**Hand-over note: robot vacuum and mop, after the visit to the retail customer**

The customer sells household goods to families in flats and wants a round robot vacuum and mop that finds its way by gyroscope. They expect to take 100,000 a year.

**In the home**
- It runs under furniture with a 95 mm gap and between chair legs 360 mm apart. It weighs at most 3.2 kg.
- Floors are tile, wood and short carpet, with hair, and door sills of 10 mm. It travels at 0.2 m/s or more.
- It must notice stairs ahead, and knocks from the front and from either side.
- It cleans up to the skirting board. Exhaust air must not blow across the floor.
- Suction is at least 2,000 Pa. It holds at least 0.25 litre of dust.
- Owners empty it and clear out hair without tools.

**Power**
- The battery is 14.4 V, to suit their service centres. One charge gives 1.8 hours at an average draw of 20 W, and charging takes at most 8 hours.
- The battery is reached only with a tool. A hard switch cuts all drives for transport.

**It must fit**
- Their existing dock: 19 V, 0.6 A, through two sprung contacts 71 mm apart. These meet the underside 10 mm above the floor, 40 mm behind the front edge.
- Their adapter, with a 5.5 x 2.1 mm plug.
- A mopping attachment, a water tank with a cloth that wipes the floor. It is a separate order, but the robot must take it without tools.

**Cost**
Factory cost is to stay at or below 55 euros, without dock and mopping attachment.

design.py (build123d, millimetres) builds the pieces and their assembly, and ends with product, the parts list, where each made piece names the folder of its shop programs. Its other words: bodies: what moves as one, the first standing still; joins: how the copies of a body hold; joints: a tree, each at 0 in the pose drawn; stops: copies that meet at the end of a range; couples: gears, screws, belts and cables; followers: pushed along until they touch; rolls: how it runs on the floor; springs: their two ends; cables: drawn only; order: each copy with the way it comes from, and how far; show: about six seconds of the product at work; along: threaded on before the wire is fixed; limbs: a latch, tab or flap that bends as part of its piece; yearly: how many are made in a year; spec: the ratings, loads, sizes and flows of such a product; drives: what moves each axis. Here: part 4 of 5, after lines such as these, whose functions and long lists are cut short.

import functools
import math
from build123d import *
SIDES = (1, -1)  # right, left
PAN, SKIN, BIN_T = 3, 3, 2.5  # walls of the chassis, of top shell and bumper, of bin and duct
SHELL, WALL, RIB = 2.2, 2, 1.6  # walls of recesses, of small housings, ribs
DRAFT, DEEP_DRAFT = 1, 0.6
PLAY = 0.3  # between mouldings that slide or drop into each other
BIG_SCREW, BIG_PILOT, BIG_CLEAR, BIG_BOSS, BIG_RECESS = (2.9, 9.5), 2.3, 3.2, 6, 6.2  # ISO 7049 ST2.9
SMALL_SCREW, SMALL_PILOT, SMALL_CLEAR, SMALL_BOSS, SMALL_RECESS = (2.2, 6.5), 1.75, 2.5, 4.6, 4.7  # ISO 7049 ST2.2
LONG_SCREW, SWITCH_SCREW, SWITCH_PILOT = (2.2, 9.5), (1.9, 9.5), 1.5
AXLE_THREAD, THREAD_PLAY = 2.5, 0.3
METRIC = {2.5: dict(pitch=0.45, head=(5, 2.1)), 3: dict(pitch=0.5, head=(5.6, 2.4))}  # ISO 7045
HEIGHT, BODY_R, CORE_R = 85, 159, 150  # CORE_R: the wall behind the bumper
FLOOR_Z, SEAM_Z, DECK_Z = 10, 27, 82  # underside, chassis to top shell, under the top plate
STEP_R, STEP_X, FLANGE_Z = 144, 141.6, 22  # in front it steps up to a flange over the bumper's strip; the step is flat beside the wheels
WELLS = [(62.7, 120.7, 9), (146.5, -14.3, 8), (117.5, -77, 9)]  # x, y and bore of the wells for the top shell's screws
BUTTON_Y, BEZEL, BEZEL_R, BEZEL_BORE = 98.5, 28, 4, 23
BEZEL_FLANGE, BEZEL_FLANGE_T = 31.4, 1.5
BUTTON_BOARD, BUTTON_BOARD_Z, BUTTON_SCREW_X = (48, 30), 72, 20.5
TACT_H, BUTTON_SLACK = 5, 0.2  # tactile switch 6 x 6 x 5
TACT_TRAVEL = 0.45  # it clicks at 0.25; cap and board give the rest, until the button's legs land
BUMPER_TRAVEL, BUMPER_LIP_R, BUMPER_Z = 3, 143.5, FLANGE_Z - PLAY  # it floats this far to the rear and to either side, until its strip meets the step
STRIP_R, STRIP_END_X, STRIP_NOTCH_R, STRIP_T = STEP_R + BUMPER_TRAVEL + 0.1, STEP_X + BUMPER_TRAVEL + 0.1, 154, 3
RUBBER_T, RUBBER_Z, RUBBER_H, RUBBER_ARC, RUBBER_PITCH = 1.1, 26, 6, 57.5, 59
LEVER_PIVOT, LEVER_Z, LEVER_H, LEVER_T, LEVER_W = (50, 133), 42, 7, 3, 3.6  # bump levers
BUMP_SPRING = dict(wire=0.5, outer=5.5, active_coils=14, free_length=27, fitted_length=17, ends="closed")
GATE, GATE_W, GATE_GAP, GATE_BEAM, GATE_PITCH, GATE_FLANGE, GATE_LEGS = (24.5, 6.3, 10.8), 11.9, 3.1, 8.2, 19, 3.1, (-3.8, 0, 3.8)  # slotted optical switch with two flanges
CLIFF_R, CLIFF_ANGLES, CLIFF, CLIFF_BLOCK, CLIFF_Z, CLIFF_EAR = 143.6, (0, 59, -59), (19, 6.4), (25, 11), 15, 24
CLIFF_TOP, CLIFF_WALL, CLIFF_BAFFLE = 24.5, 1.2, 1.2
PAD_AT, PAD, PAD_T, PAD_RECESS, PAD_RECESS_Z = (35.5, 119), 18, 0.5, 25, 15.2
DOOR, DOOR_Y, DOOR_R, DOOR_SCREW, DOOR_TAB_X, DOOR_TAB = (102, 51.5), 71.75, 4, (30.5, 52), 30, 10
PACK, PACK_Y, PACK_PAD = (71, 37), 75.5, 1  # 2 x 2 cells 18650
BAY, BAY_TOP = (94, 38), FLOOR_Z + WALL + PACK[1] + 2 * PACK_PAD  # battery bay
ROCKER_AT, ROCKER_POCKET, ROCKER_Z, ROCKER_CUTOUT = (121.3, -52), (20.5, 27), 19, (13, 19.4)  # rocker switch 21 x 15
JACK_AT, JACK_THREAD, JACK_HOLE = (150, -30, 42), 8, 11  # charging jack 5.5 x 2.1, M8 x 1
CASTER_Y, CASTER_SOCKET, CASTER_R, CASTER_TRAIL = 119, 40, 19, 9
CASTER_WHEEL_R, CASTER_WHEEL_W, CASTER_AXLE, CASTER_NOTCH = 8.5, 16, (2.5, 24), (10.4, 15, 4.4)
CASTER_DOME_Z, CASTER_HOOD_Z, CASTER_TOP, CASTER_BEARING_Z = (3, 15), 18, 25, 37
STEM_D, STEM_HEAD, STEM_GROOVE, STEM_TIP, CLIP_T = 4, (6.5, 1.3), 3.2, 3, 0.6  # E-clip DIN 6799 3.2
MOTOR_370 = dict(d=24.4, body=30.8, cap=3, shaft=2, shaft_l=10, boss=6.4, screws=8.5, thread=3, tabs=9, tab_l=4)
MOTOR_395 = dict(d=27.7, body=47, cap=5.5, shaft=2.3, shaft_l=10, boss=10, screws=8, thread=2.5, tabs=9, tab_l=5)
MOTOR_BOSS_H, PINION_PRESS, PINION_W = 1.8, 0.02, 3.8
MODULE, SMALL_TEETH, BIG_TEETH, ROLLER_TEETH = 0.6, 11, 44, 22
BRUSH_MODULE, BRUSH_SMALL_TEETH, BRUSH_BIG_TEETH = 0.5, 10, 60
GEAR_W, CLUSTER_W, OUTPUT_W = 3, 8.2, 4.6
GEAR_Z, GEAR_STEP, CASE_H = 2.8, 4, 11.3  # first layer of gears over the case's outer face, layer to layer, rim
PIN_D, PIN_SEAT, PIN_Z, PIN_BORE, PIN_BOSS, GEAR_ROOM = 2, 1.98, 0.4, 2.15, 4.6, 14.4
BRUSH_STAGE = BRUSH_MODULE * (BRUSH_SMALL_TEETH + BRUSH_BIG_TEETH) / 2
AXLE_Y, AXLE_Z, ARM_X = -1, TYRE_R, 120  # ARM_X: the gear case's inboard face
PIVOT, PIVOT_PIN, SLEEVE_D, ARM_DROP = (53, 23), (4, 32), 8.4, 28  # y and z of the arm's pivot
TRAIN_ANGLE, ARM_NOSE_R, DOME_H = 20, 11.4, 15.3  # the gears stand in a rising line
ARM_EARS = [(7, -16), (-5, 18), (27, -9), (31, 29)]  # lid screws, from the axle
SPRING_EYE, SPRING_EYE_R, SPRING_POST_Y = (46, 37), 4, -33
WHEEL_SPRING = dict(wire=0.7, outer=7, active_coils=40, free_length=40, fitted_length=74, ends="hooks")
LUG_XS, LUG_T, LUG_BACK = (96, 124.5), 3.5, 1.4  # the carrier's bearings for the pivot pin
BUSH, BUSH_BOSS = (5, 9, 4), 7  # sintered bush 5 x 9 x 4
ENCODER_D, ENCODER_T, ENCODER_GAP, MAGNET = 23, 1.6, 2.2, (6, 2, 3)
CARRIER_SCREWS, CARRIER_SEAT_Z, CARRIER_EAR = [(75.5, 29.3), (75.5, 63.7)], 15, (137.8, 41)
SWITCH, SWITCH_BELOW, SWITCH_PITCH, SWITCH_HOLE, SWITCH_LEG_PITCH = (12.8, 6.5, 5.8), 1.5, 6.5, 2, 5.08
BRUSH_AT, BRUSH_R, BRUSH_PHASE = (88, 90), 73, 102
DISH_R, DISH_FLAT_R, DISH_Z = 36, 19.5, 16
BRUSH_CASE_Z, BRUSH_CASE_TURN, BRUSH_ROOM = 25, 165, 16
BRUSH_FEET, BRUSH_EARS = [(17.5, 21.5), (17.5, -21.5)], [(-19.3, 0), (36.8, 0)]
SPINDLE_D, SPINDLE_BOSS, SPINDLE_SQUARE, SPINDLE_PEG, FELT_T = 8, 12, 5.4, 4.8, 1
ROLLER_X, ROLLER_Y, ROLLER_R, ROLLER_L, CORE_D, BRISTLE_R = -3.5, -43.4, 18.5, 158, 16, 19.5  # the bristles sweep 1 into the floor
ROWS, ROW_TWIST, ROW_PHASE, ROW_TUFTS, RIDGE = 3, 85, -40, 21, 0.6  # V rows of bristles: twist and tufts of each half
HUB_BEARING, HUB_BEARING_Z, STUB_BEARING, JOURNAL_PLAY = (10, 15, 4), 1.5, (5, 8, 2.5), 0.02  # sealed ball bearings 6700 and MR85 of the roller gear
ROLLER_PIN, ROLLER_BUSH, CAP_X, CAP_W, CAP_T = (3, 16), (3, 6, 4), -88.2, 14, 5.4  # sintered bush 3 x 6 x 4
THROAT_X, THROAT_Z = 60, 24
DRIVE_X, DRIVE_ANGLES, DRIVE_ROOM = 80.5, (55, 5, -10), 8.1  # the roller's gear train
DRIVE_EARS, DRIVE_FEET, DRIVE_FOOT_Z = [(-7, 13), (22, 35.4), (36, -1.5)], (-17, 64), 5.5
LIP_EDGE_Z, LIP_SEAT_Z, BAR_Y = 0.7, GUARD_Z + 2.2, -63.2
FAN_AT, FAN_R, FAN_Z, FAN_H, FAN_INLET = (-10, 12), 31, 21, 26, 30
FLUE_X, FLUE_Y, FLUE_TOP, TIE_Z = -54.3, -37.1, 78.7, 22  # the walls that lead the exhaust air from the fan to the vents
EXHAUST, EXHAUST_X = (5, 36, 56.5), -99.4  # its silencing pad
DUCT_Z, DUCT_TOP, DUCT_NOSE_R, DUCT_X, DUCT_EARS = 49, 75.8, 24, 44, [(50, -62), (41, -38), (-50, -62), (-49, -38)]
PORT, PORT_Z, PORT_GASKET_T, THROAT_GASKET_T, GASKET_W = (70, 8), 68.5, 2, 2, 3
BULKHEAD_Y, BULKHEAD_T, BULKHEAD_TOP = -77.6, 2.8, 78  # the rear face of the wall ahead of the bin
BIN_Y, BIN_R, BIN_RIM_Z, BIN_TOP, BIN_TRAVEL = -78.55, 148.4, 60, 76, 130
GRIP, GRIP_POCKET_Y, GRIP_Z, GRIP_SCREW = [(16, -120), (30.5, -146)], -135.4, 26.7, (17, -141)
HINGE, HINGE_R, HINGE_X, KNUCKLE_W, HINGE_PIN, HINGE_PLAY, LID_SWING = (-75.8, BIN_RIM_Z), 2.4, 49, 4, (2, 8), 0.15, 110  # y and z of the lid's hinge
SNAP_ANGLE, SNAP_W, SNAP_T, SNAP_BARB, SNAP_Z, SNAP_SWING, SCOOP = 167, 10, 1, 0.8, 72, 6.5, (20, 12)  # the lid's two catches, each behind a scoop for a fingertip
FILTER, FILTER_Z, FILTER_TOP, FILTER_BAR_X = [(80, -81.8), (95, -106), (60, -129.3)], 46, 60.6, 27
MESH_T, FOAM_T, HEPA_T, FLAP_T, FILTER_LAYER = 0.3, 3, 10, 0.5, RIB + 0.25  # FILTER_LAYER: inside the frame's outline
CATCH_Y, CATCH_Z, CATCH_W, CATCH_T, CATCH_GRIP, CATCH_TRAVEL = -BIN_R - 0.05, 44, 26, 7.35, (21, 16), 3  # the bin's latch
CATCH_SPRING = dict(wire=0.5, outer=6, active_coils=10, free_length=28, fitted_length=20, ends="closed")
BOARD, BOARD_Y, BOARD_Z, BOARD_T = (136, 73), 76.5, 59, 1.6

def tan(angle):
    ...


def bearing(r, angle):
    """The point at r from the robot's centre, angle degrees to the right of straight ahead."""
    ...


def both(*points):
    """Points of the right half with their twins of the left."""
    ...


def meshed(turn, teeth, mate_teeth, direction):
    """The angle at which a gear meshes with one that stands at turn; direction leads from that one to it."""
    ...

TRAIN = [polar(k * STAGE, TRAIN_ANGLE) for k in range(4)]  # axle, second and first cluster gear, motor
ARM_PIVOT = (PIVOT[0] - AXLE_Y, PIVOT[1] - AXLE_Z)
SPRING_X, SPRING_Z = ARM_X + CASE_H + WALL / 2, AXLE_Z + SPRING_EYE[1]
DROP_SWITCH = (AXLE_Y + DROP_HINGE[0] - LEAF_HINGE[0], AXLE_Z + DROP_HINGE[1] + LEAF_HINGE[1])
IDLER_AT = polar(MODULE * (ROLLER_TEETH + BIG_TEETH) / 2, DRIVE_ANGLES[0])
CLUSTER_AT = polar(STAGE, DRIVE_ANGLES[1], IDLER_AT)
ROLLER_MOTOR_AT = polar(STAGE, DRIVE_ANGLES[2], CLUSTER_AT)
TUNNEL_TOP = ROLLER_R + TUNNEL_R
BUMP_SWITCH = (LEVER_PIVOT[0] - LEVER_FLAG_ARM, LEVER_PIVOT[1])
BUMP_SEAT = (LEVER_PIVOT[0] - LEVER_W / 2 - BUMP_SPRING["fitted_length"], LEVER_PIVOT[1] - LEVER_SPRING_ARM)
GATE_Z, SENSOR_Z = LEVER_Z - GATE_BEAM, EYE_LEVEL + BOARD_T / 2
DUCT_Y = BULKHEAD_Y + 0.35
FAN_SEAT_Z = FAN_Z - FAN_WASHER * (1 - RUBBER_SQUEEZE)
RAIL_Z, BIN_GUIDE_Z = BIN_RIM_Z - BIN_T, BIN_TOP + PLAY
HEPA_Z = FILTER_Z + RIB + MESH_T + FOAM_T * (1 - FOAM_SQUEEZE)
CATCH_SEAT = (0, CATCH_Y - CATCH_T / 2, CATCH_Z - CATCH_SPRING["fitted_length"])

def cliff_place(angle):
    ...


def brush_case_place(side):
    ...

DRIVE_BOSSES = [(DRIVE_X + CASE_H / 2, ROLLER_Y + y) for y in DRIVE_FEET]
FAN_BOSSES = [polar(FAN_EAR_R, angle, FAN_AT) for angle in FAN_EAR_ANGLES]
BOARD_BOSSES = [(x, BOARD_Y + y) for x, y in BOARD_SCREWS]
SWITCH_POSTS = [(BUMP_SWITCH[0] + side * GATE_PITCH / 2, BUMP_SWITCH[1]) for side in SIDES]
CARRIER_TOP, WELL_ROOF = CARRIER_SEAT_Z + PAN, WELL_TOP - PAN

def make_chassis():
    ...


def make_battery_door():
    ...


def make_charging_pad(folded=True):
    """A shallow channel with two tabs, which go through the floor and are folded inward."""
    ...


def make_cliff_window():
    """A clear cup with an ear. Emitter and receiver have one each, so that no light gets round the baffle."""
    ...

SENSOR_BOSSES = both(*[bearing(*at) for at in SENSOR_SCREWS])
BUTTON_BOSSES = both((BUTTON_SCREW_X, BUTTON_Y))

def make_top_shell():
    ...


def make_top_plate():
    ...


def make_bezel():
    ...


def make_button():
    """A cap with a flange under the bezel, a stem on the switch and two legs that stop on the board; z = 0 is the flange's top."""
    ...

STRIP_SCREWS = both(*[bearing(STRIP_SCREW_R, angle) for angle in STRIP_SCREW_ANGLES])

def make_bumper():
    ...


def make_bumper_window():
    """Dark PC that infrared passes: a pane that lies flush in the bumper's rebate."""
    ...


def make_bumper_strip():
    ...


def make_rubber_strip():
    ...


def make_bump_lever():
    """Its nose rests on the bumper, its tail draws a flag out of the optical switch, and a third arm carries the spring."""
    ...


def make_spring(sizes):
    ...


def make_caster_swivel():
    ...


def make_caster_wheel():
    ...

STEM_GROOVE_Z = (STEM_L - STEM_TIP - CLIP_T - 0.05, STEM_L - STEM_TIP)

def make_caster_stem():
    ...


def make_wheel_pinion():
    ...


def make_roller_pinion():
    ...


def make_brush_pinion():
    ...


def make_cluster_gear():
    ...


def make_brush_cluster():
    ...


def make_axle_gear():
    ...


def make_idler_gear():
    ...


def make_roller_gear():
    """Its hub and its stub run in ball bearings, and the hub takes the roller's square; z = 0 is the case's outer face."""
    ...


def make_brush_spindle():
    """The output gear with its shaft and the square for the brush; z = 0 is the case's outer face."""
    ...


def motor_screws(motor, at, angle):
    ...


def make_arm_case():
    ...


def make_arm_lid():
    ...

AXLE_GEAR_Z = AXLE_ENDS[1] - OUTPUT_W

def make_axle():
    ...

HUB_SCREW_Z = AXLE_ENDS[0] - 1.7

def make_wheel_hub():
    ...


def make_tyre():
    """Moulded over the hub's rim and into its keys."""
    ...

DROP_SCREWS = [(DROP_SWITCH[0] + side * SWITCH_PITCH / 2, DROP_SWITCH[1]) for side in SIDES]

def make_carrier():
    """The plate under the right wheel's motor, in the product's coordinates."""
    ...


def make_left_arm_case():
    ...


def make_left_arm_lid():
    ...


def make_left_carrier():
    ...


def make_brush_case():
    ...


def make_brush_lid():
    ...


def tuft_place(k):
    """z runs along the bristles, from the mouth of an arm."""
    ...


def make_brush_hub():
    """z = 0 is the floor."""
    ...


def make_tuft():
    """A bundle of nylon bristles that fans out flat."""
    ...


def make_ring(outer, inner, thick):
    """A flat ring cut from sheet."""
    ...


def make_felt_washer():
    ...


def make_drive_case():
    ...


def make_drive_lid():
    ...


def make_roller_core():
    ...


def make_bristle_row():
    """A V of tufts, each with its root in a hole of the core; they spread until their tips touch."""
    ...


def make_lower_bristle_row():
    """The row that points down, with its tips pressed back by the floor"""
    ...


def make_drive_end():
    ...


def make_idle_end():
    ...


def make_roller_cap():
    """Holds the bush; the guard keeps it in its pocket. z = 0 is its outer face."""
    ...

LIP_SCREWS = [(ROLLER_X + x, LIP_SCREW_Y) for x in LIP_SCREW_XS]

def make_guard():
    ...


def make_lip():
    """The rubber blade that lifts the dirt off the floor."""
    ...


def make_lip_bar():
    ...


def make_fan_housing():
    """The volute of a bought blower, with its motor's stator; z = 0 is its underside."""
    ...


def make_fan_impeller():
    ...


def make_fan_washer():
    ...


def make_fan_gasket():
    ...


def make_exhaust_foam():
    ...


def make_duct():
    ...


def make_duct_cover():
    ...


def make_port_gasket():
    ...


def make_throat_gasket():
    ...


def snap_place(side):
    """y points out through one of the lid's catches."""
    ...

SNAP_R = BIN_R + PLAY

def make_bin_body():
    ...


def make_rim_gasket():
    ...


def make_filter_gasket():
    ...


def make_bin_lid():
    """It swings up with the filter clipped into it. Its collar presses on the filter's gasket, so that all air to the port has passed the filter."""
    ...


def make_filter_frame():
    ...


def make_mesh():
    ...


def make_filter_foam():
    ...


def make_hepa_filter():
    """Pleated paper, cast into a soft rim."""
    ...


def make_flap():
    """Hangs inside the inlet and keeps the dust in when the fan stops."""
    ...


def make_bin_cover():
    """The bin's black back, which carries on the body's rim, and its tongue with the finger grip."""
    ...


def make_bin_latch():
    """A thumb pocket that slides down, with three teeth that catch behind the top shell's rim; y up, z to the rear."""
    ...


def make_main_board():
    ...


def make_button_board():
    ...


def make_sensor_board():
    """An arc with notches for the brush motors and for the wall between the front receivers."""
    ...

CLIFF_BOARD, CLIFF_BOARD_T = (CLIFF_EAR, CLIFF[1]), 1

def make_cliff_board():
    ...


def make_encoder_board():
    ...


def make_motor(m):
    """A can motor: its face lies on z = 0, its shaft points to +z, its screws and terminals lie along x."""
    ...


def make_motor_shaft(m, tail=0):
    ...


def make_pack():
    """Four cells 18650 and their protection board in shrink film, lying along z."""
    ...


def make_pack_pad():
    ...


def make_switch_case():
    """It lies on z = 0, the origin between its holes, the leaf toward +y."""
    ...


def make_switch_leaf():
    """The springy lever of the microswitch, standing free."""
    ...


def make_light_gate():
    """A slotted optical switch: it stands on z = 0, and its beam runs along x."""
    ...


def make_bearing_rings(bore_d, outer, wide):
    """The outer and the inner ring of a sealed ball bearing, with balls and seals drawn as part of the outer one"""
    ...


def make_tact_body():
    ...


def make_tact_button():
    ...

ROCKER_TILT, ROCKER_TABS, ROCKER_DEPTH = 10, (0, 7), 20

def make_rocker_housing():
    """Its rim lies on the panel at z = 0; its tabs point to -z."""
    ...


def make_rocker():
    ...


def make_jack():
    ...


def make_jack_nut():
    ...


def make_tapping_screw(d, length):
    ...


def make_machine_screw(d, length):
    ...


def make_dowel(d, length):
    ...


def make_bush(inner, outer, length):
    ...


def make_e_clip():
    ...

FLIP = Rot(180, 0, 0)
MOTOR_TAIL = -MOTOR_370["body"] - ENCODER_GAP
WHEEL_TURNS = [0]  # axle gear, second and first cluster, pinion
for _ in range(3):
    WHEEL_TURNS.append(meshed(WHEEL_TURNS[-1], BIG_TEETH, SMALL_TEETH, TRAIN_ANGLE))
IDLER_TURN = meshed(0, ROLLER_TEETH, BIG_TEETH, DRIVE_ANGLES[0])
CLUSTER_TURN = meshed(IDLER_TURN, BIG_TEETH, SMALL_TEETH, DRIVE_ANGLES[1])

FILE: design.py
ROLLER_PINION_TURN = meshed(CLUSTER_TURN, BIG_TEETH, SMALL_TEETH, DRIVE_ANGLES[2])
SPINDLE_TURN = BRUSH_PHASE - BRUSH_CASE_TURN
BRUSH_CLUSTER_TURN = meshed(SPINDLE_TURN, BRUSH_BIG_TEETH, BRUSH_SMALL_TEETH, 0)
BRUSH_PINION_TURN = meshed(BRUSH_CLUSTER_TURN, BRUSH_BIG_TEETH, BRUSH_SMALL_TEETH, 180)
THROAT_MID = (THROAT_Z + TUNNEL_TOP) / 2
DROP_SWITCH_X = LUG_XS[0] + LUG_T + SWITCH[2] / 2 - 0.17
PACK_Z = FLOOR_Z + WALL + PACK_PAD + PACK[1] / 2


def in_arm(side, at=(0, 0), z=0, turn=0):
    return Plane((side * ARM_X, AXLE_Y, AXLE_Z), (0, 1, 0), (side, 0, 0)).location * Pos(at[0], side * at[1], z) * Rot(0, 0, side * turn)


def in_brush(side, at=(0, 0), z=0, turn=0):
    return brush_case_place(side) * Pos(*at, z) * Rot(0, 0, side * turn)


def in_drive(at=(0, 0), z=0, turn=0):
    return Plane((DRIVE_X, ROLLER_Y, ROLLER_R), (0, 1, 0), (1, 0, 0)).location * Pos(*at, z) * Rot(0, 0, turn)


def on_roller(z=0, turn=0):
    return in_drive(z=ROLLER_X - DRIVE_X + z, turn=turn)


def brush_hub_place(side):
    return Pos(side * BRUSH_AT[0], BRUSH_AT[1]) * Rot(0, 0, 90 + side * (BRUSH_PHASE - 90))


def drop_switch_place(side):
    return Plane((side * DROP_SWITCH_X + SWITCH[2] / 2, *DROP_SWITCH), (0, 1, 0), (-1, 0, 0)).location


def cliff_board_place(angle):
    return cliff_place(angle) * Pos(0, 0, CLIFF_TOP + CLIFF_WALL + CLIFF_BOARD_T) * FLIP


def encoder_place(side):
    return in_arm(side, TRAIN[3], MOTOR_TAIL, TRAIN_ANGLE + side * 90) * FLIP


def bump_switch_place(side):
    return Pos(side * BUMP_SWITCH[0], BUMP_SWITCH[1], GATE_Z)


def facing_back(y, foot, z, lean=DEEP_DRAFT):
    """On a leaning wall that stands at y at its foot; z points to the rear."""
    return Pos(0, y + (z - foot) * tan(lean), z) * Rot(90 - lean, 0, 0)


def from_below(at, z):
    return Pos(*at[:2], z) * FLIP


ROCKER_PLACE = Pos(*ROCKER_AT, ROCKER_Z) * Rot(0, 0, 90) * FLIP
JACK_PLACE = Pos(*JACK_AT) * Rot(0, 90, 0)
TACT_PLACE = Pos(0, BUTTON_Y, BUTTON_BOARD_Z + BOARD_T)
FLAP_PLACE = facing_back(BIN_Y - BIN_T, BIN_RIM_Z, THROAT_MID + 2)

if __name__ == "__main__":
    big, small, long = (make_tapping_screw(*size) for size in (BIG_SCREW, SMALL_SCREW, LONG_SCREW))
    motor_screw, motor, pin = make_machine_screw(MOTOR_370["thread"], 5), make_motor(MOTOR_370), make_dowel(PIN_D, 12)
    switch, leaf, tuft = make_switch_case(), make_switch_leaf(), make_tuft()
    hub_bearing, stub_bearing = make_bearing_rings(*HUB_BEARING), make_bearing_rings(*STUB_BEARING)
    assembly = Compound(children=[
        Location() * make_chassis(),  # Chassis-1
        Location() * make_top_shell(),  # Top shell-1
        *[from_below(well, WELL_ROOF) * big for well in both(*WELLS)],  # Shell screw
        Pos(0, 0, DECK_Z) * make_top_plate(),  # Top plate-1
        Pos(0, BUTTON_Y, DECK_Z) * make_bezel(),  # Bezel-1
        Pos(0, BUTTON_Y, DECK_Z - BEZEL_FLANGE_T) * make_button(),  # Button-1
        Pos(0, BUTTON_Y, BUTTON_BOARD_Z) * make_button_board(),  # Button board-1
        TACT_PLACE * make_tact_body(),  # Tact switch-1
        TACT_PLACE * make_tact_button(),  # Tact plunger-1
        *[from_below(at, BUTTON_BOARD_Z) * small for at in BUTTON_BOSSES],  # Button board screw
        Pos(0, 0, SENSOR_Z) * Rot(0, 180, 0) * make_sensor_board(),  # Sensor board-1
        *[from_below(at, SENSOR_Z - BOARD_T) * small for at in SENSOR_BOSSES],  # Sensor board screw
        Pos(0, BOARD_Y, BOARD_Z) * make_main_board(),  # Main board-1
        *[Pos(*at, BOARD_Z + BOARD_T) * small for at in BOARD_BOSSES],  # Main board screw

        Location() * make_bumper(),  # Bumper-1
        Location() * make_bumper_window(),  # Bumper window-1
        Location() * make_bumper_strip(),  # Bumper strip-1
        *[from_below(at, BUMPER_Z - STRIP_T + 1.5) * small for at in STRIP_SCREWS],  # Strip screw
        *[Rot(0, 0, k * RUBBER_PITCH) * make_rubber_strip() for k in (-1, 0, 1)],  # Rubber strip
        *[Pos(side * LEVER_PIVOT[0], LEVER_PIVOT[1], LEVER_Z) * Rot(0, 90 - side * 90, 0) * make_bump_lever() for side in SIDES],  # Bump lever
        *[Pos(*at, LEVER_Z + LEVER_H / 2 + 0.2) * make_ring(6, 2.7, 0.5) for at in both(LEVER_PIVOT)],  # Lever washer
        *[Pos(*at, LEVER_Z + LEVER_H / 2 + 0.7) * small for at in both(LEVER_PIVOT)],  # Lever screw
        *[Pos(side * BUMP_SEAT[0], BUMP_SEAT[1], LEVER_Z) * Rot(0, side * 90, 0) * make_spring(BUMP_SPRING) for side in SIDES],  # Bump spring
        *[bump_switch_place(side) * make_light_gate() for side in SIDES],  # Bump switch
        *[Pos(*at, GATE_Z + GATE_FLANGE) * big for at in both(*SWITCH_POSTS)],  # Bump switch screw

        *[cliff_place(angle) * Pos(0, 0, CLIFF_TOP) * Rot(0, 0, turn) * make_cliff_window() for angle in CLIFF_ANGLES for turn in (0, 180)],  # Cliff window
        *[cliff_board_place(angle) * make_cliff_board() for angle in CLIFF_ANGLES],  # Cliff board
        *[Pos(*at, FLOOR_Z) * make_charging_pad() for at in both(PAD_AT)],  # Charging pad
        ROCKER_PLACE * make_rocker_housing(),  # Rocker switch-1
        ROCKER_PLACE * Pos(0, 0, 1) * Rot(0, ROCKER_TILT, 0) * make_rocker(),  # Rocker-1
        JACK_PLACE * make_jack(),  # Charging jack-1
        JACK_PLACE * Pos(0, 0, -3.9) * make_jack_nut(),  # Jack nut-1
        Pos(0, PACK_Y, PACK_Z) * Rot(0, 90, 0) * make_pack(),  # Battery pack-1
        *[Pos(0, PACK_Y, z) * make_pack_pad() for z in (FLOOR_Z + WALL, BAY_TOP - 1.5 * PACK_PAD)],  # Pack pad
        Location() * make_battery_door(),  # Battery door-1
        *[from_below(at, FLOOR_Z + 2.5) * big for at in both(DOOR_SCREW)],  # Door screw

        Pos(0, CASTER_Y) * make_caster_swivel(),  # Caster swivel-1
        Pos(0, CASTER_Y, CASTER_HOOD_Z) * make_caster_stem(),  # Caster stem-1
        Pos(0, CASTER_Y, CASTER_HOOD_Z + STEM_GROOVE_Z[0] + 0.02) * make_e_clip(),  # Caster clip-1
        Pos(0, CASTER_Y - CASTER_TRAIL, CASTER_WHEEL_R) * Rot(0, 90, 0) * make_caster_wheel(),  # Caster wheel-1
        Pos(-CASTER_AXLE[1] / 2, CASTER_Y - CASTER_TRAIL, CASTER_WHEEL_R) * Rot(0, 90, 0) * make_dowel(*CASTER_AXLE),  # Caster axle-1

        Location() * make_carrier(),  # Right carrier-1
        Location() * make_left_carrier(),  # Left carrier-1
        *[from_below(at, CARRIER_SEAT_Z) * big for at in both(*CARRIER_SCREWS)],  # Carrier screw
        *[from_below(at, FLANGE_Z) * long for at in both(CARRIER_EAR)],  # Carrier ear screw
        *[in_arm(side, ARM_PIVOT, LUG_XS[0] - ARM_X) * make_dowel(*PIVOT_PIN) for side in SIDES],  # Pivot pin
        *[drop_switch_place(side) * switch for side in SIDES],  # Drop switch
        *[drop_switch_place(side) * leaf for side in SIDES],  # Drop leaf
        *[Pos(side * (DROP_SWITCH_X + SWITCH[2] / 2), *at) * Rot(0, side * 90, 0) * make_tapping_screw(*SWITCH_SCREW) for side in SIDES for at in DROP_SCREWS],  # Drop switch screw
        *[Pos(side * SPRING_X, SPRING_POST_Y, SPRING_Z) * Rot(-90, 0, 0) * make_spring(WHEEL_SPRING) for side in SIDES],  # Wheel spring
        in_arm(1) * make_arm_case(),  # Right arm case-1
        in_arm(-1) * make_left_arm_case(),  # Left arm case-1
        in_arm(1) * make_arm_lid(),  # Right arm lid-1
        in_arm(-1) * make_left_arm_lid(),  # Left arm lid-1
        *[in_arm(side, at, CASE_H + WALL) * small for side in SIDES for at in ARM_EARS],  # Arm lid screw
        *[in_arm(side, TRAIN[3], 0, TRAIN_ANGLE + 90) * motor for side in SIDES],  # Wheel motor
        *[in_arm(side, TRAIN[3]) * make_motor_shaft(MOTOR_370, ENCODER_GAP + ENCODER_T + MAGNET[2] - 0.7) for side in SIDES],  # Wheel motor shaft
        *[in_arm(side, at, WALL) * motor_screw for side in SIDES for at in motor_screws(MOTOR_370, TRAIN[3], TRAIN_ANGLE + 90)],  # Wheel motor screw
        *[encoder_place(side) * make_encoder_board() for side in SIDES],  # Encoder board
        *[in_arm(side, TRAIN[3], MOTOR_TAIL - ENCODER_T - 0.5 - MAGNET[2]) * make_ring(*MAGNET) for side in SIDES],  # Encoder magnet
        *[in_arm(side, TRAIN[3], WALL + PLAY, WHEEL_TURNS[3]) * make_wheel_pinion() for side in SIDES],  # Wheel pinion
        *[in_arm(side, TRAIN[2], PIN_Z) * pin for side in SIDES],  # First pin
        *[in_arm(side, TRAIN[1], PIN_Z - 0.1) * make_dowel(PIN_D, 16) for side in SIDES],  # Second pin
        *[in_arm(side, TRAIN[2], GEAR_Z, WHEEL_TURNS[2]) * make_cluster_gear() for side in SIDES],  # First gear
        *[in_arm(side, TRAIN[1], GEAR_Z + GEAR_STEP, WHEEL_TURNS[1]) * make_cluster_gear() for side in SIDES],  # Second gear
        *[in_arm(side, z=AXLE_GEAR_Z) * make_axle_gear() for side in SIDES],  # Axle gear
        *[in_arm(side, z=z) * make_bush(*BUSH) for side in SIDES for z in (WALL - BUSH[2], -BUSH_BOSS)],  # Axle bush
        *[in_arm(side) * make_axle() for side in SIDES],  # Axle
        *[in_arm(side) * make_wheel_hub() for side in SIDES],  # Wheel hub
        *[in_arm(side) * make_tyre() for side in SIDES],  # Tyre
        *[in_arm(side, z=HUB_SCREW_Z) * FLIP * make_machine_screw(AXLE_THREAD, 6) for side in SIDES],  # Hub screw

        *[in_brush(side) * make_brush_case() for side in SIDES],  # Brush case
        *[in_brush(side) * make_brush_lid() for side in SIDES],  # Brush lid
        *[in_brush(side, at, CASE_H + WALL) * small for side in SIDES for at in BRUSH_EARS],  # Brush lid screw
        *[in_brush(side, at, WALL) * big for side in SIDES for at in BRUSH_FEET],  # Brush case screw
        *[in_brush(side, z=CASE_H + WALL, turn=90) * FLIP * motor for side in SIDES],  # Brush motor
        *[in_brush(side, z=CASE_H + WALL) * FLIP * make_motor_shaft(MOTOR_370) for side in SIDES],  # Brush motor shaft
        *[in_brush(side, at, CASE_H) * FLIP * motor_screw for side in SIDES for at in motor_screws(MOTOR_370, (0, 0), 90)],  # Brush motor screw
        *[in_brush(side, z=CASE_H - 0.2 - PINION_W, turn=BRUSH_PINION_TURN) * make_brush_pinion() for side in SIDES],  # Brush pinion
        *[in_brush(side, (BRUSH_STAGE, 0), PIN_Z) * pin for side in SIDES],  # Brush pin
        *[in_brush(side, (BRUSH_STAGE, 0), GEAR_Z + CLUSTER_W, BRUSH_CLUSTER_TURN) * FLIP * make_brush_cluster() for side in SIDES],  # Brush gear
        *[in_brush(side, turn=SPINDLE_TURN) * make_brush_spindle() for side in SIDES],  # Brush spindle
        *[Pos(*at, DISH_Z - FELT_T) * make_felt_washer() for at in both(BRUSH_AT)],  # Felt washer
        *[brush_hub_place(side) * make_brush_hub() for side in SIDES],  # Brush hub
        *[brush_hub_place(side) * tuft_place(k) * tuft for side in SIDES for k in range(3)],  # Tuft

        in_drive() * make_drive_case(),  # Drive case-1
        in_drive() * make_drive_lid(),  # Drive lid-1
        *[in_drive(at, CASE_H + WALL) * small for at in DRIVE_EARS],  # Drive lid screw
        *[Pos(*at, ROLLER_R + DRIVE_FOOT_Z + PAN) * big for at in DRIVE_BOSSES],  # Drive case screw
        in_drive(ROLLER_MOTOR_AT, 0, 90 + DRIVE_ANGLES[2]) * make_motor(MOTOR_395),  # Roller motor-1
        in_drive(ROLLER_MOTOR_AT) * make_motor_shaft(MOTOR_395),  # Roller motor shaft-1
        *[in_drive(at, WALL) * make_machine_screw(MOTOR_395["thread"], 5) for at in motor_screws(MOTOR_395, ROLLER_MOTOR_AT, 90 + DRIVE_ANGLES[2])],  # Roller motor screw
        in_drive(ROLLER_MOTOR_AT, WALL + PLAY, ROLLER_PINION_TURN) * make_roller_pinion(),  # Roller pinion-1
        *[in_drive(at, PIN_Z) * pin for at in (CLUSTER_AT, IDLER_AT)],  # Drive pin
        in_drive(CLUSTER_AT, GEAR_Z, CLUSTER_TURN) * make_cluster_gear(),  # Drive gear-1
        in_drive(IDLER_AT, GEAR_Z + GEAR_STEP, IDLER_TURN) * make_idler_gear(),  # Idler gear-1
        in_drive() * make_roller_gear(),  # Roller gear-1
        in_drive(z=HUB_BEARING_Z) * hub_bearing[0],  # Hub bearing-1
        in_drive(z=HUB_BEARING_Z) * hub_bearing[1],  # Hub bearing ring-1
        in_drive(z=CASE_H) * stub_bearing[0],  # Stub bearing-1
        in_drive(z=CASE_H) * stub_bearing[1],  # Stub bearing ring-1
        on_roller() * make_roller_core(),  # Roller core-1
        on_roller(turn=ROW_PHASE) * make_lower_bristle_row(),  # Lower bristle row-1
        *[on_roller(turn=ROW_PHASE + 360 * k / ROWS) * make_bristle_row() for k in range(1, ROWS)],  # Bristle row
        on_roller(ROLLER_L / 2) * make_drive_end(),  # Roller drive end-1
        on_roller(-ROLLER_L / 2) * FLIP * make_idle_end(),  # Roller idle end-1
        on_roller(CAP_X - CAP_T + 1.2 - ROLLER_X) * make_dowel(*ROLLER_PIN),  # Roller pin-1
        on_roller(CAP_X - CAP_T - ROLLER_X) * make_roller_cap(),  # Roller cap-1
        on_roller(CAP_X - ROLLER_BUSH[2] - ROLLER_X) * make_bush(*ROLLER_BUSH),  # Roller bush-1
        Location() * make_guard(),  # Guard-1
        Location() * make_lip(),  # Lip-1
        Location() * make_lip_bar(),  # Lip bar-1
        *[from_below(at, LIP_SEAT_Z) * small for at in LIP_SCREWS],  # Lip screw

        Pos(*FAN_AT, FAN_Z) * make_fan_housing(),  # Fan-1
        Pos(*FAN_AT, FAN_Z) * make_fan_impeller(),  # Impeller-1
        *[Pos(*at, FAN_SEAT_Z) * make_fan_washer() for at in FAN_BOSSES],  # Fan washer
        *[Pos(*at, FAN_Z + WALL) * big for at in FAN_BOSSES],  # Fan screw
        Pos(*FAN_AT, FAN_Z + FAN_H) * make_fan_gasket(),  # Fan gasket-1
        Pos(EXHAUST_X - EXHAUST[0], (FLUE_Y - PAN + BULKHEAD_Y + BULKHEAD_T) / 2, TIE_Z + EXHAUST[2] / 2) * Rot(0, 90, 0) * make_exhaust_foam(),  # Exhaust foam-1
        Location() * make_duct(),  # Duct-1
        Location() * make_duct_cover(),  # Duct cover-1
        *[Pos(*at, DUCT_Z + WALL) * big for at in DUCT_EARS],  # Duct screw
        facing_back(DUCT_Y, DUCT_Z, PORT_Z) * make_port_gasket(),  # Port gasket-1
        facing_back(BULKHEAD_Y, FLOOR_Z + 0.5, THROAT_MID) * make_throat_gasket(),  # Throat gasket-1

        Location() * make_bin_body(),  # Bin body-1
        Location() * make_bin_cover(),  # Bin cover-1
        *[Pos(*at, GRIP_Z + BIN_T) * big for at in both(GRIP_SCREW)],  # Bin screw
        Pos(0, CATCH_Y, CATCH_Z) * Rot(90, 0, 0) * make_bin_latch(),  # Bin latch-1
        Pos(*CATCH_SEAT) * make_spring(CATCH_SPRING),  # Latch spring-1
        FLAP_PLACE * make_flap(),  # Bin flap-1
        *[Pos(side * (HINGE_X - 2 * PLAY) - HINGE_PIN[1] / 2, *HINGE) * Rot(0, 90, 0) * make_dowel(*HINGE_PIN) for side in SIDES],  # Hinge pin
        Location() * make_filter_frame(),  # Filter frame-1
        Pos(0, 0, FILTER_Z + RIB) * make_mesh(),  # Filter mesh-1
        Pos(0, 0, FILTER_Z + RIB + MESH_T) * make_filter_foam(),  # Filter foam-1
        Pos(0, 0, HEPA_Z) * make_hepa_filter(),  # HEPA filter-1
        Pos(0, 0, HEPA_Z + HEPA_T) * make_filter_gasket(),  # Filter gasket-1
        Pos(0, 0, BIN_RIM_Z) * make_rim_gasket(),  # Rim gasket-1
        Location() * make_bin_lid(),  # Bin lid-1
    ])


# ================================================================ the product
X, Y, Z = [1, 0, 0], [0, 1, 0], [0, 0, 1]
UP, DOWN, FRONT, BACK, RIGHT, LEFT = Z, [0, 0, -1], Y, [0, -1, 0], X, [-1, 0, 0]
BLACK, GREY, YELLOW = "#232325 plastic", "#3e3e40 plastic", "#f6d51e plastic"
HANDS = [(1, 1, "right", "Right"), (-1, 2, "left", "Left")]  # side, number of the copy, names


def made(folder, material, finish, **more):
    return {"folder": folder, "material": material, "finish": finish, **more}


def bought(name, material, finish, grams, **more):
    return {"bought": name, "material": material, "finish": finish, "grams": grams, **more}


def copies(name, count, set_number=1):
    return [f"{name}-{count * (set_number - 1) + k + 1}" for k in range(count)]


def spot(place, *point):
    return list((place * Pos(*point)).position) if point else list(place.position)


def put(names, way=None, travel=30, **more):
    return {"put": [names] if isinstance(names, str) else names, **({"from": way, "travel": travel} if way else {}), **more}


def group(name, *steps):
    return {"group": name, "steps": list(steps)}


def hinge(name, on, at, axis, **more):
    return {"name": name, "type": "hinge", "on": on, "moves": name, "at": list(at), "axis": axis, **more}


def slide(name, on, at, axis, travel, **more):
    return {"name": name, "type": "slide", "on": on, "moves": name, "at": list(at), "axis": axis, "range": [0, travel], **more}


def geared(follows, drive, ratio, *between):
    return {"follows": follows, "drive": drive, "ratio": -ratio, "between": list(between)}


def motor_threads(motor):
    return [{"male": False, "d": motor["thread"], "pitch": METRIC[motor["thread"]]["pitch"], "from": [x, 0, 0], "to": [x, 0, -3.6]} for x in (motor["screws"], -motor["screws"])]


# The can motors are ordered with shafts 10 long, and get their 12 V from the pack by PWM.
WHEEL_MOTOR = "brushed DC motor 370, 12 V 6000 rpm, stall 0.02 N m at 1.2 A, double shaft"
BRUSH_MOTOR = "brushed DC motor 370, 12 V 6000 rpm, stall 0.02 N m at 1.2 A"
ROLLER_MOTOR = "brushed DC motor 395, 12 V 9500 rpm, stall 0.05 N m at 4 A"
BLOWER = "brushless fan motor with volute and impeller, 14.4 V 16 W, 17000 rpm, 2400 Pa, with driver and ball bearings"
MICROSWITCH = "ultra-small microswitch with leaf lever, 12.8 long, holes 6.5 apart, 0.3 N, 1 A 125 V"
TACT = "tactile switch 6 x 6 x 5, surface mount, 1.6 N"
ROCKER = "snap-in rocker switch KCD1, 21 x 15, on-off, 10 A 125 V"
JACK = "DC panel socket 5.5 x 2.1, M8 with nut, 24 V 1 A"

# The gaskets are cut from soft, half-closed EPDM sponge that gives a quarter at 5 kPa: 7 N on the bin's latch, 6 N on its lid.
# The exhaust and filter pads are open, reticulated polyurethane of 30 pores an inch. The shop has one foam for both
pieces = {
    "Chassis": made("chassis", "ABS", BLACK),

    "Top shell": made("top_shell", "ABS", GREY),
    "Top plate": made("top_plate", "PC", GREY),
    "Bezel": made("bezel", "ABS", "chrome"),
    "Button": made("button", "PC", GREY),
    "Bumper": made("bumper", "ABS", GREY),
    "Bumper window": made("bumper_window", "PC", "#0c0a0e plastic"),
    "Bumper strip": made("bumper_strip", "ABS", BLACK),
    "Rubber strip": made("rubber_strip", "rubber EPDM", "black rubber"),
    "Bump lever": made("bump_lever", "acetal (POM)", "white plastic"),
    "Bump spring": made("bump_spring", "stainless steel 304", "steel"),
    "Cliff window": made("cliff_window", "PC", "smoked clear plastic"),
    "Charging pad": made("charging_pad", "brass C260", "nickel", set=True),
    "Battery door": made("battery_door", "ABS", BLACK),
    "Pack pad": made("pack_pad", "foam", "black foam"),
    "Caster swivel": made("caster_swivel", "acetal (POM)", BLACK),
    "Caster wheel": made("caster_wheel", "PA6", BLACK),
    "Caster stem": made("caster_stem", "cold-heading steel C10C", "zinc steel"),
    "Right carrier": made("right_carrier", "ABS", BLACK),
    "Left carrier": made("left_carrier", "ABS", BLACK),
    "Right arm case": made("right_arm_case", "PC-ABS", "#151516 plastic"),
    "Left arm case": made("left_arm_case", "PC-ABS", "#151516 plastic"),
    "Right arm lid": made("right_arm_lid", "PC-ABS", "#151516 plastic"),
    "Left arm lid": made("left_arm_lid", "PC-ABS", "#151516 plastic"),
    "Wheel spring": made("wheel_spring", "stainless steel 304", "steel"),
    "Wheel pinion": made("wheel_pinion", "brass C360", "brass"),
    **{name: made("cluster_gear", "acetal (POM)", "white plastic") for name in ("First gear", "Second gear", "Drive gear")},
    "Axle gear": made("axle_gear", "PA6", "#e8e2cc plastic"),
    "Axle": made("axle", "free-cutting steel 11SMnPb30", "steel"),
    "Wheel hub": made("wheel_hub", "ABS", BLACK),
    "Tyre": made("tyre", "TPE", "#c9c9c0 rubber"),
    "Brush case": made("brush_case", "acetal (POM)", BLACK),
    "Brush lid": made("brush_lid", "ABS", BLACK),
    "Brush pinion": made("brush_pinion", "brass C360", "brass"),
    "Brush gear": made("brush_gear", "acetal (POM)", "white plastic"),
    "Brush spindle": made("brush_spindle", "PA6", "#e8e2cc plastic"),
    "Felt washer": made("felt_washer", "felt", "grey felt"),
    "Brush hub": made("brush_hub", "PA6", BLACK),
    "Drive case": made("drive_case", "PC-ABS", BLACK),
    "Drive lid": made("drive_lid", "PC-ABS", BLACK),
    "Roller pinion": made("roller_pinion", "brass C360", "brass"),
    "Idler gear": made("idler_gear", "PA6", "#e8e2cc plastic"),
    "Roller gear": made("roller_gear", "acetal (POM)", "white plastic"),
    "Roller core": made("roller_core", "ABS", YELLOW),
    "Roller drive end": made("roller_drive_end", "ABS", YELLOW),
    "Roller idle end": made("roller_idle_end", "ABS", YELLOW),
    "Roller cap": made("roller_cap", "ABS", BLACK),
    "Guard": made("guard", "ABS", YELLOW),
    "Lip": made("lip", "rubber EPDM", "#3a3a3a rubber"),
    "Lip bar": made("lip_bar", "ABS", BLACK),
    "Fan washer": made("fan_washer", "rubber EPDM", "black rubber"),
    "Fan gasket": made("fan_gasket", "foam", "black foam"),
    "Exhaust foam": made("exhaust_foam", "foam", "dark grey foam"),
    "Duct": made("duct", "ABS", "#4a4e5a plastic"),
    "Duct cover": made("duct_cover", "ABS", "#4a4e5a plastic"),
    "Port gasket": made("port_gasket", "foam", "grey foam"),
    "Throat gasket": made("throat_gasket", "foam", "black foam"),
    "Bin body": made("bin_body", "PC", "smoked clear plastic"),
    "Bin lid": made("bin_lid", "ABS", BLACK),
    "Bin cover": made("bin_cover", "ABS", "#303032 plastic"),
    "Bin latch": made("bin_latch", "acetal (POM)", BLACK),
    "Latch spring": made("latch_spring", "stainless steel 304", "steel"),
    "Bin flap": made("bin_flap", "rubber EPDM", "black rubber"),
    "Filter frame": made("filter_frame", "PP", YELLOW),
    "Filter mesh": made("filter_mesh", "fabric", "#55555a fabric"),
    "Rim gasket": made("rim_gasket", "foam", "black foam"),
    "Filter gasket": made("filter_gasket", "foam", "black foam"),
    "Filter foam": made("filter_foam", "foam", "dark grey foam"),
    **{f"{name} board": made(f"{name.lower()}_board", "FR4", "green") for name in ("Main", "Button", "Encoder")},
    **{f"{name} board": made(f"{name.lower()}_board", "FR4", "black") for name in ("Sensor", "Cliff")},

    "Wheel motor": bought(WHEEL_MOTOR, "steel", "zinc steel", 50, threads=motor_threads(MOTOR_370)),
    "Wheel motor shaft": bought(WHEEL_MOTOR, "steel", "steel", 1.2),
    "Brush motor": bought(BRUSH_MOTOR, "steel", "zinc steel", 50, threads=motor_threads(MOTOR_370)),
    "Brush motor shaft": bought(BRUSH_MOTOR, "steel", "steel", 1),
    "Roller motor": bought(ROLLER_MOTOR, "steel", "zinc steel", 98, threads=motor_threads(MOTOR_395)),
    "Roller motor shaft": bought(ROLLER_MOTOR, "steel", "steel", 1.9),
    "Fan": bought(BLOWER, "PBT", "black plastic", 105),
    "Impeller": bought(BLOWER, "PBT", "#d8d8d8 plastic", 25),
    "Battery pack": bought("lithium-ion battery pack 4S1P 18650, 14.4 V 2600 mAh 7.8 A, with protection board and thermistor", "steel", "#2a62c4 plastic", 200),
    "Bump switch": bought("slotted optical switch with two flanges, gap 3.1, aperture 0.5, holes 19 apart, common ground, 3.3 V 10 mA", "PC", "black plastic", 1),
    "Drop switch": bought(MICROSWITCH, "pbt", "black plastic", 0.5),
    "Drop leaf": bought(MICROSWITCH, "stainless steel", "steel", 0.1),
    **{f"Hub bearing{part}": bought("sealed ball bearing 6700-2RS, 10 x 15 x 4", "bearing steel", "steel", grams) for part, grams in (("", 1.3), (" ring", 0.6))},
    **{f"Stub bearing{part}": bought("sealed ball bearing MR85-2RS, 5 x 8 x 2.5", "bearing steel", "steel", grams) for part, grams in (("", 0.25), (" ring", 0.1))},
    "Tact switch": bought(TACT, "pa6", "black plastic", 0.25),
    "Tact plunger": bought(TACT, "pom", "grey plastic", 0.03),
    "Rocker switch": bought(ROCKER, "pa66", "black plastic", 2.8),
    "Rocker": bought(ROCKER, "pa66", "black plastic", 0.9),
    "Charging jack": bought(JACK, "brass", "black plastic", 3, threads=[{"male": True, "d": JACK_THREAD, "pitch": 1, "from": [0, 0, 0], "to": [0, 0, -8]}]),
    "Jack nut": bought(JACK, "brass", "nickel", 0.9, threads=[{"male": False, "d": JACK_THREAD, "pitch": 1, "from": [0, 0, 0], "to": [0, 0, 2]}]),
    "Encoder magnet": bought("ring magnet 6 x 2 x 3, magnetised across, neodymium", "neodymium", "nickel", 0.6),
    "Axle bush": bought("sintered bronze bush 5 x 9 x 4", "sintered bronze", "bronze", 1.2),
    "Roller bush": bought("sintered bronze bush 3 x 6 x 4", "sintered bronze", "bronze", 0.6),
    "Tuft": bought("nylon bristle tuft, 0.15 mm filaments, 55 long", "PA6 bristles", "#8a35b8 plastic", 0.5),
    **{name: bought(f"nylon bristle tufts with their staples, 0.15 mm filaments, a row of 42, trim 11.5{state}", "PA6 bristles", "#111111 plastic", 2.5)
       for name, state in (("Bristle row", ""), ("Lower bristle row", " (drawn pressed by the floor)"))},
    "HEPA filter": bought("pleated HEPA filter element H11, 10 thick", "paper", "white paper", 14),
    "Caster clip": {"bought": f"DIN6799 {STEM_GROOVE}"},
    "Lever washer": {"bought": "ISO7089 M2.5"},
    **{name: bought(f"half-length taper grooved pin ISO 8745 {d} x {length}", "steel", "steel", grams)
       for name, (d, length), grams in (("Caster axle", CASTER_AXLE, 0.9), ("Pivot pin", PIVOT_PIN, 3.1), ("Roller pin", ROLLER_PIN, 0.9), ("Hinge pin", HINGE_PIN, 0.2))},
    "Second pin": {"bought": "ISO2338 2x16"},
    **{f"{name} pin": {"bought": "ISO2338 2x12"} for name in ("First", "Brush", "Drive")},
    **{f"{name} screw": {"bought": "TAPPING {}x{}".format(*BIG_SCREW)} for name in ("Shell", "Door", "Carrier", "Brush case", "Drive case", "Fan", "Duct", "Bin", "Bump switch")},
    **{f"{name} screw": {"bought": "TAPPING {}x{}".format(*SMALL_SCREW)} for name in ("Button board", "Sensor board", "Main board", "Strip", "Lever", "Arm lid", "Brush lid", "Drive lid", "Lip")},
    "Carrier ear screw": {"bought": "TAPPING {}x{}".format(*LONG_SCREW)},
    **{f"{name} motor screw": {"bought": f"ISO7045 M{motor['thread']}x5"} for name, motor in (("Wheel", MOTOR_370), ("Brush", MOTOR_370), ("Roller", MOTOR_395))},
    "Drop switch screw": {"bought": "TAPPING {}x{}".format(*SWITCH_SCREW)},
    "Hub screw": {"bought": "ISO7045 M2.5x6"},
}

STAGE_RATIO, BRUSH_RATIO = BIG_TEETH / SMALL_TEETH, BRUSH_BIG_TEETH / BRUSH_SMALL_TEETH
BRISTLE_ROWS = ["Lower bristle row-1", *copies("Bristle row", ROWS - 1)]
bodies = {
    "frame": [],
    "bumper": ["Bumper-1", "Bumper window-1", "Bumper strip-1", *copies("Strip screw", 6), *copies("Rubber strip", 3)],
    "caster": ["Caster swivel-1", "Caster stem-1", "Caster clip-1", "Caster axle-1"],
    "caster wheel": ["Caster wheel-1"],
    "roller": ["Roller core-1", *BRISTLE_ROWS, "Roller drive end-1", "Roller idle end-1", "Roller pin-1", "Roller gear-1", "Hub bearing ring-1", "Stub bearing ring-1"],
    "roller idler": ["Idler gear-1"],
    "roller cluster": ["Drive gear-1"],
    "roller rotor": ["Roller motor shaft-1", "Roller pinion-1"],
    "fan": ["Impeller-1"],
    "button": ["Button-1"],
    "start switch": ["Tact plunger-1"],
    "rocker": ["Rocker-1"],
    "bin": ["Bin body-1", "Bin cover-1", *copies("Bin screw", 2), "Latch spring-1", "Bin flap-1", "Rim gasket-1"],
    "bin lid": ["Bin lid-1", "Filter frame-1", "Filter mesh-1", "Filter foam-1", "HEPA filter-1", "Filter gasket-1", *copies("Hinge pin", 2)],
    "bin latch": ["Bin latch-1"],
}
joints = [
    slide("bumper", "frame", (0, BODY_R, HEIGHT / 2), BACK, BUMPER_TRAVEL),  # it floats as far to either side, and then works only the other side's lever
    hinge("caster", "frame", (0, CASTER_Y, CASTER_TOP), Z),
    hinge("caster wheel", "caster", (0, CASTER_Y - CASTER_TRAIL, CASTER_WHEEL_R), X),
    hinge("roller", "frame", spot(on_roller()), X),
    hinge("roller idler", "frame", spot(in_drive(IDLER_AT, GEAR_Z + GEAR_STEP)), X),
    hinge("roller cluster", "frame", spot(in_drive(CLUSTER_AT, GEAR_Z)), X),
    hinge("roller rotor", "frame", spot(in_drive(ROLLER_MOTOR_AT)), X),
    hinge("fan", "frame", (*FAN_AT, FAN_Z + 6), DOWN),  # clockwise from above, as its volute opens
    slide("button", "frame", (0, BUTTON_Y, HEIGHT), DOWN, BUTTON_SLACK + TACT_TRAVEL),
    slide("start switch", "frame", spot(TACT_PLACE, 0, 0, TACT_H), DOWN, TACT_TRAVEL),
    hinge("rocker", "frame", spot(ROCKER_PLACE, 0, 0, 1), X, range=[0, 2 * ROCKER_TILT], holds_by=["Rocker-1", "Rocker switch-1"]),
    slide("bin", "frame", (0, BIN_Y, RAIL_Z), BACK, BIN_TRAVEL, comes_out=True, after={"bin latch": CATCH_TRAVEL}),
    slide("bin latch", "bin", (0, CATCH_SEAT[1], CATCH_Z), DOWN, CATCH_TRAVEL),
    hinge("bin lid", "bin", (0, *HINGE), LEFT, range=[0, LID_SWING], holds_by=["Bin lid-1", "Bin body-1"],
          after={"bin latch": CATCH_TRAVEL, "bin": BIN_TRAVEL, "right catch": SNAP_SWING, "left catch": SNAP_SWING}),
]
limbs = [{"name": f"{hand} catch", "of": "Bin body-1", "at": [x, y, BIN_RIM_Z], "axis": list(snap_place(side).x_axis.direction * -1), "range": [0, SNAP_SWING],
          "box": [[x - SNAP_W, y - 4, BIN_RIM_Z + 0.1], [x + SNAP_W, y + 4, BIN_TOP]]}
         for side, _, hand, _ in HANDS for x, y in [bearing(SNAP_R + SNAP_T / 2, side * SNAP_ANGLE)]]
couples = [
    geared("roller idler", "roller", ROLLER_TEETH / BIG_TEETH, "Idler gear-1", "Roller gear-1"),
    geared("roller cluster", "roller idler", STAGE_RATIO, "Drive gear-1", "Idler gear-1"),
    geared("roller rotor", "roller cluster", STAGE_RATIO, "Roller pinion-1", "Drive gear-1"),
]
# At the joint, after the gearing at 90% a mesh: wheels 64 : 1, side brushes 36 : 1, roller 8 : 1.
drives = [
    {"joint": "roller", "by": ["Roller motor-1", "Roller motor shaft-1"], "rated": 0.046, "peak": 0.18, "speed": 6000},
    {"joint": "fan", "by": ["Fan-1", "Impeller-1"], "rated": 0.006, "peak": 0.012, "speed": 102000},
]
followers = [{"joint": "start switch", "between": ["Tact plunger-1", "Button-1"], "toward": -1}]
stops = [
    {"joint": "bumper", "at": 0, "between": ["Bumper strip-1", "Chassis-1"]},
    {"joint": "bumper", "at": BUMPER_TRAVEL, "between": ["Bumper strip-1", "Chassis-1"]},
    {"joint": "button", "at": 0, "between": ["Button-1", "Bezel-1"]},
    {"joint": "button", "at": BUTTON_SLACK + TACT_TRAVEL, "between": ["Button-1", "Button board-1"]},
    {"joint": "bin latch", "at": 0, "between": ["Bin latch-1", "Bin cover-1"]},
    {"joint": "bin latch", "at": CATCH_TRAVEL, "between": ["Bin latch-1", "Bin cover-1"]},
    {"joint": "bin lid", "at": LID_SWING, "between": ["Bin lid-1", "Bin body-1"]},
]
springs = [{"copy": "Latch spring-1", "from": ["bin", list(CATCH_SEAT)], "to": ["bin latch", [*CATCH_SEAT[:2], CATCH_Z]]}]
joins = [
    ["Top plate-1", "Top shell-1", "glue"], ["Bezel-1", "Top plate-1", "glue"], ["Tact switch-1", "Button board-1", "solder"],
    ["Bumper window-1", "Bumper-1", "glue"], *[[strip, "Bumper-1", "glue"] for strip in copies("Rubber strip", 3)],
    *[[window, "Chassis-1", "glue"] for window in copies("Cliff window", 6)],
    *[[board, window, "glue"] for n, board in enumerate(copies("Cliff board", 3), 1) for window in copies("Cliff window", 2, n)],
    *[[pad, "Chassis-1", "stake"] for pad in copies("Charging pad", 2)],  # their tabs are folded over inside the floor
    ["Rocker switch-1", "Chassis-1", "snap"], ["Pack pad-1", "Battery door-1", "glue"], ["Pack pad-2", "Chassis-1", "glue"],
    ["Caster stem-1", "Caster swivel-1", "press"], ["Caster axle-1", "Caster swivel-1", "press"], ["Caster clip-1", "Caster stem-1", "snap"],
    *[[pin, "Drive case-1", "press"] for pin in copies("Drive pin", 2)], ["Roller pinion-1", "Roller motor shaft-1", "press"],
    *[[screw, "Roller motor-1", "glue"] for screw in copies("Roller motor screw", 2)],  # thread lock
    *[[piece, "Roller core-1", "glue"] for piece in ("Roller drive end-1", "Roller idle end-1")],
    *[[row, "Roller core-1", "press"] for row in BRISTLE_ROWS],  # a tufting machine drives each tuft into its hole with a staple, which isn't drawn
    ["Hub bearing-1", "Drive case-1", "press"], ["Stub bearing-1", "Drive lid-1", "press"],
    ["Roller pin-1", "Roller idle end-1", "press"], ["Roller bush-1", "Roller cap-1", "press"], ["Guard-1", "Chassis-1", "snap"],
    ["Fan gasket-1", "Fan-1", "glue"], ["Exhaust foam-1", "Chassis-1", "glue"], ["Port gasket-1", "Duct-1", "glue"], ["Throat gasket-1", "Chassis-1", "glue"],
    ["Duct cover-1", "Duct-1", "weld"],  # by ultrasound; the ridge that melts isn't drawn
    ["Bin flap-1", "Bin body-1", "glue"],  # along its top edge only: the suction bends it open
    ["Filter frame-1", "Bin lid-1", "snap"], ["Rim gasket-1", "Bin body-1", "glue"], ["Filter gasket-1", "HEPA filter-1", "glue"],
    *[[pin, "Bin lid-1", "press"] for pin in copies("Hinge pin", 2)],
]
modules, fitting, brushes = [], [], []
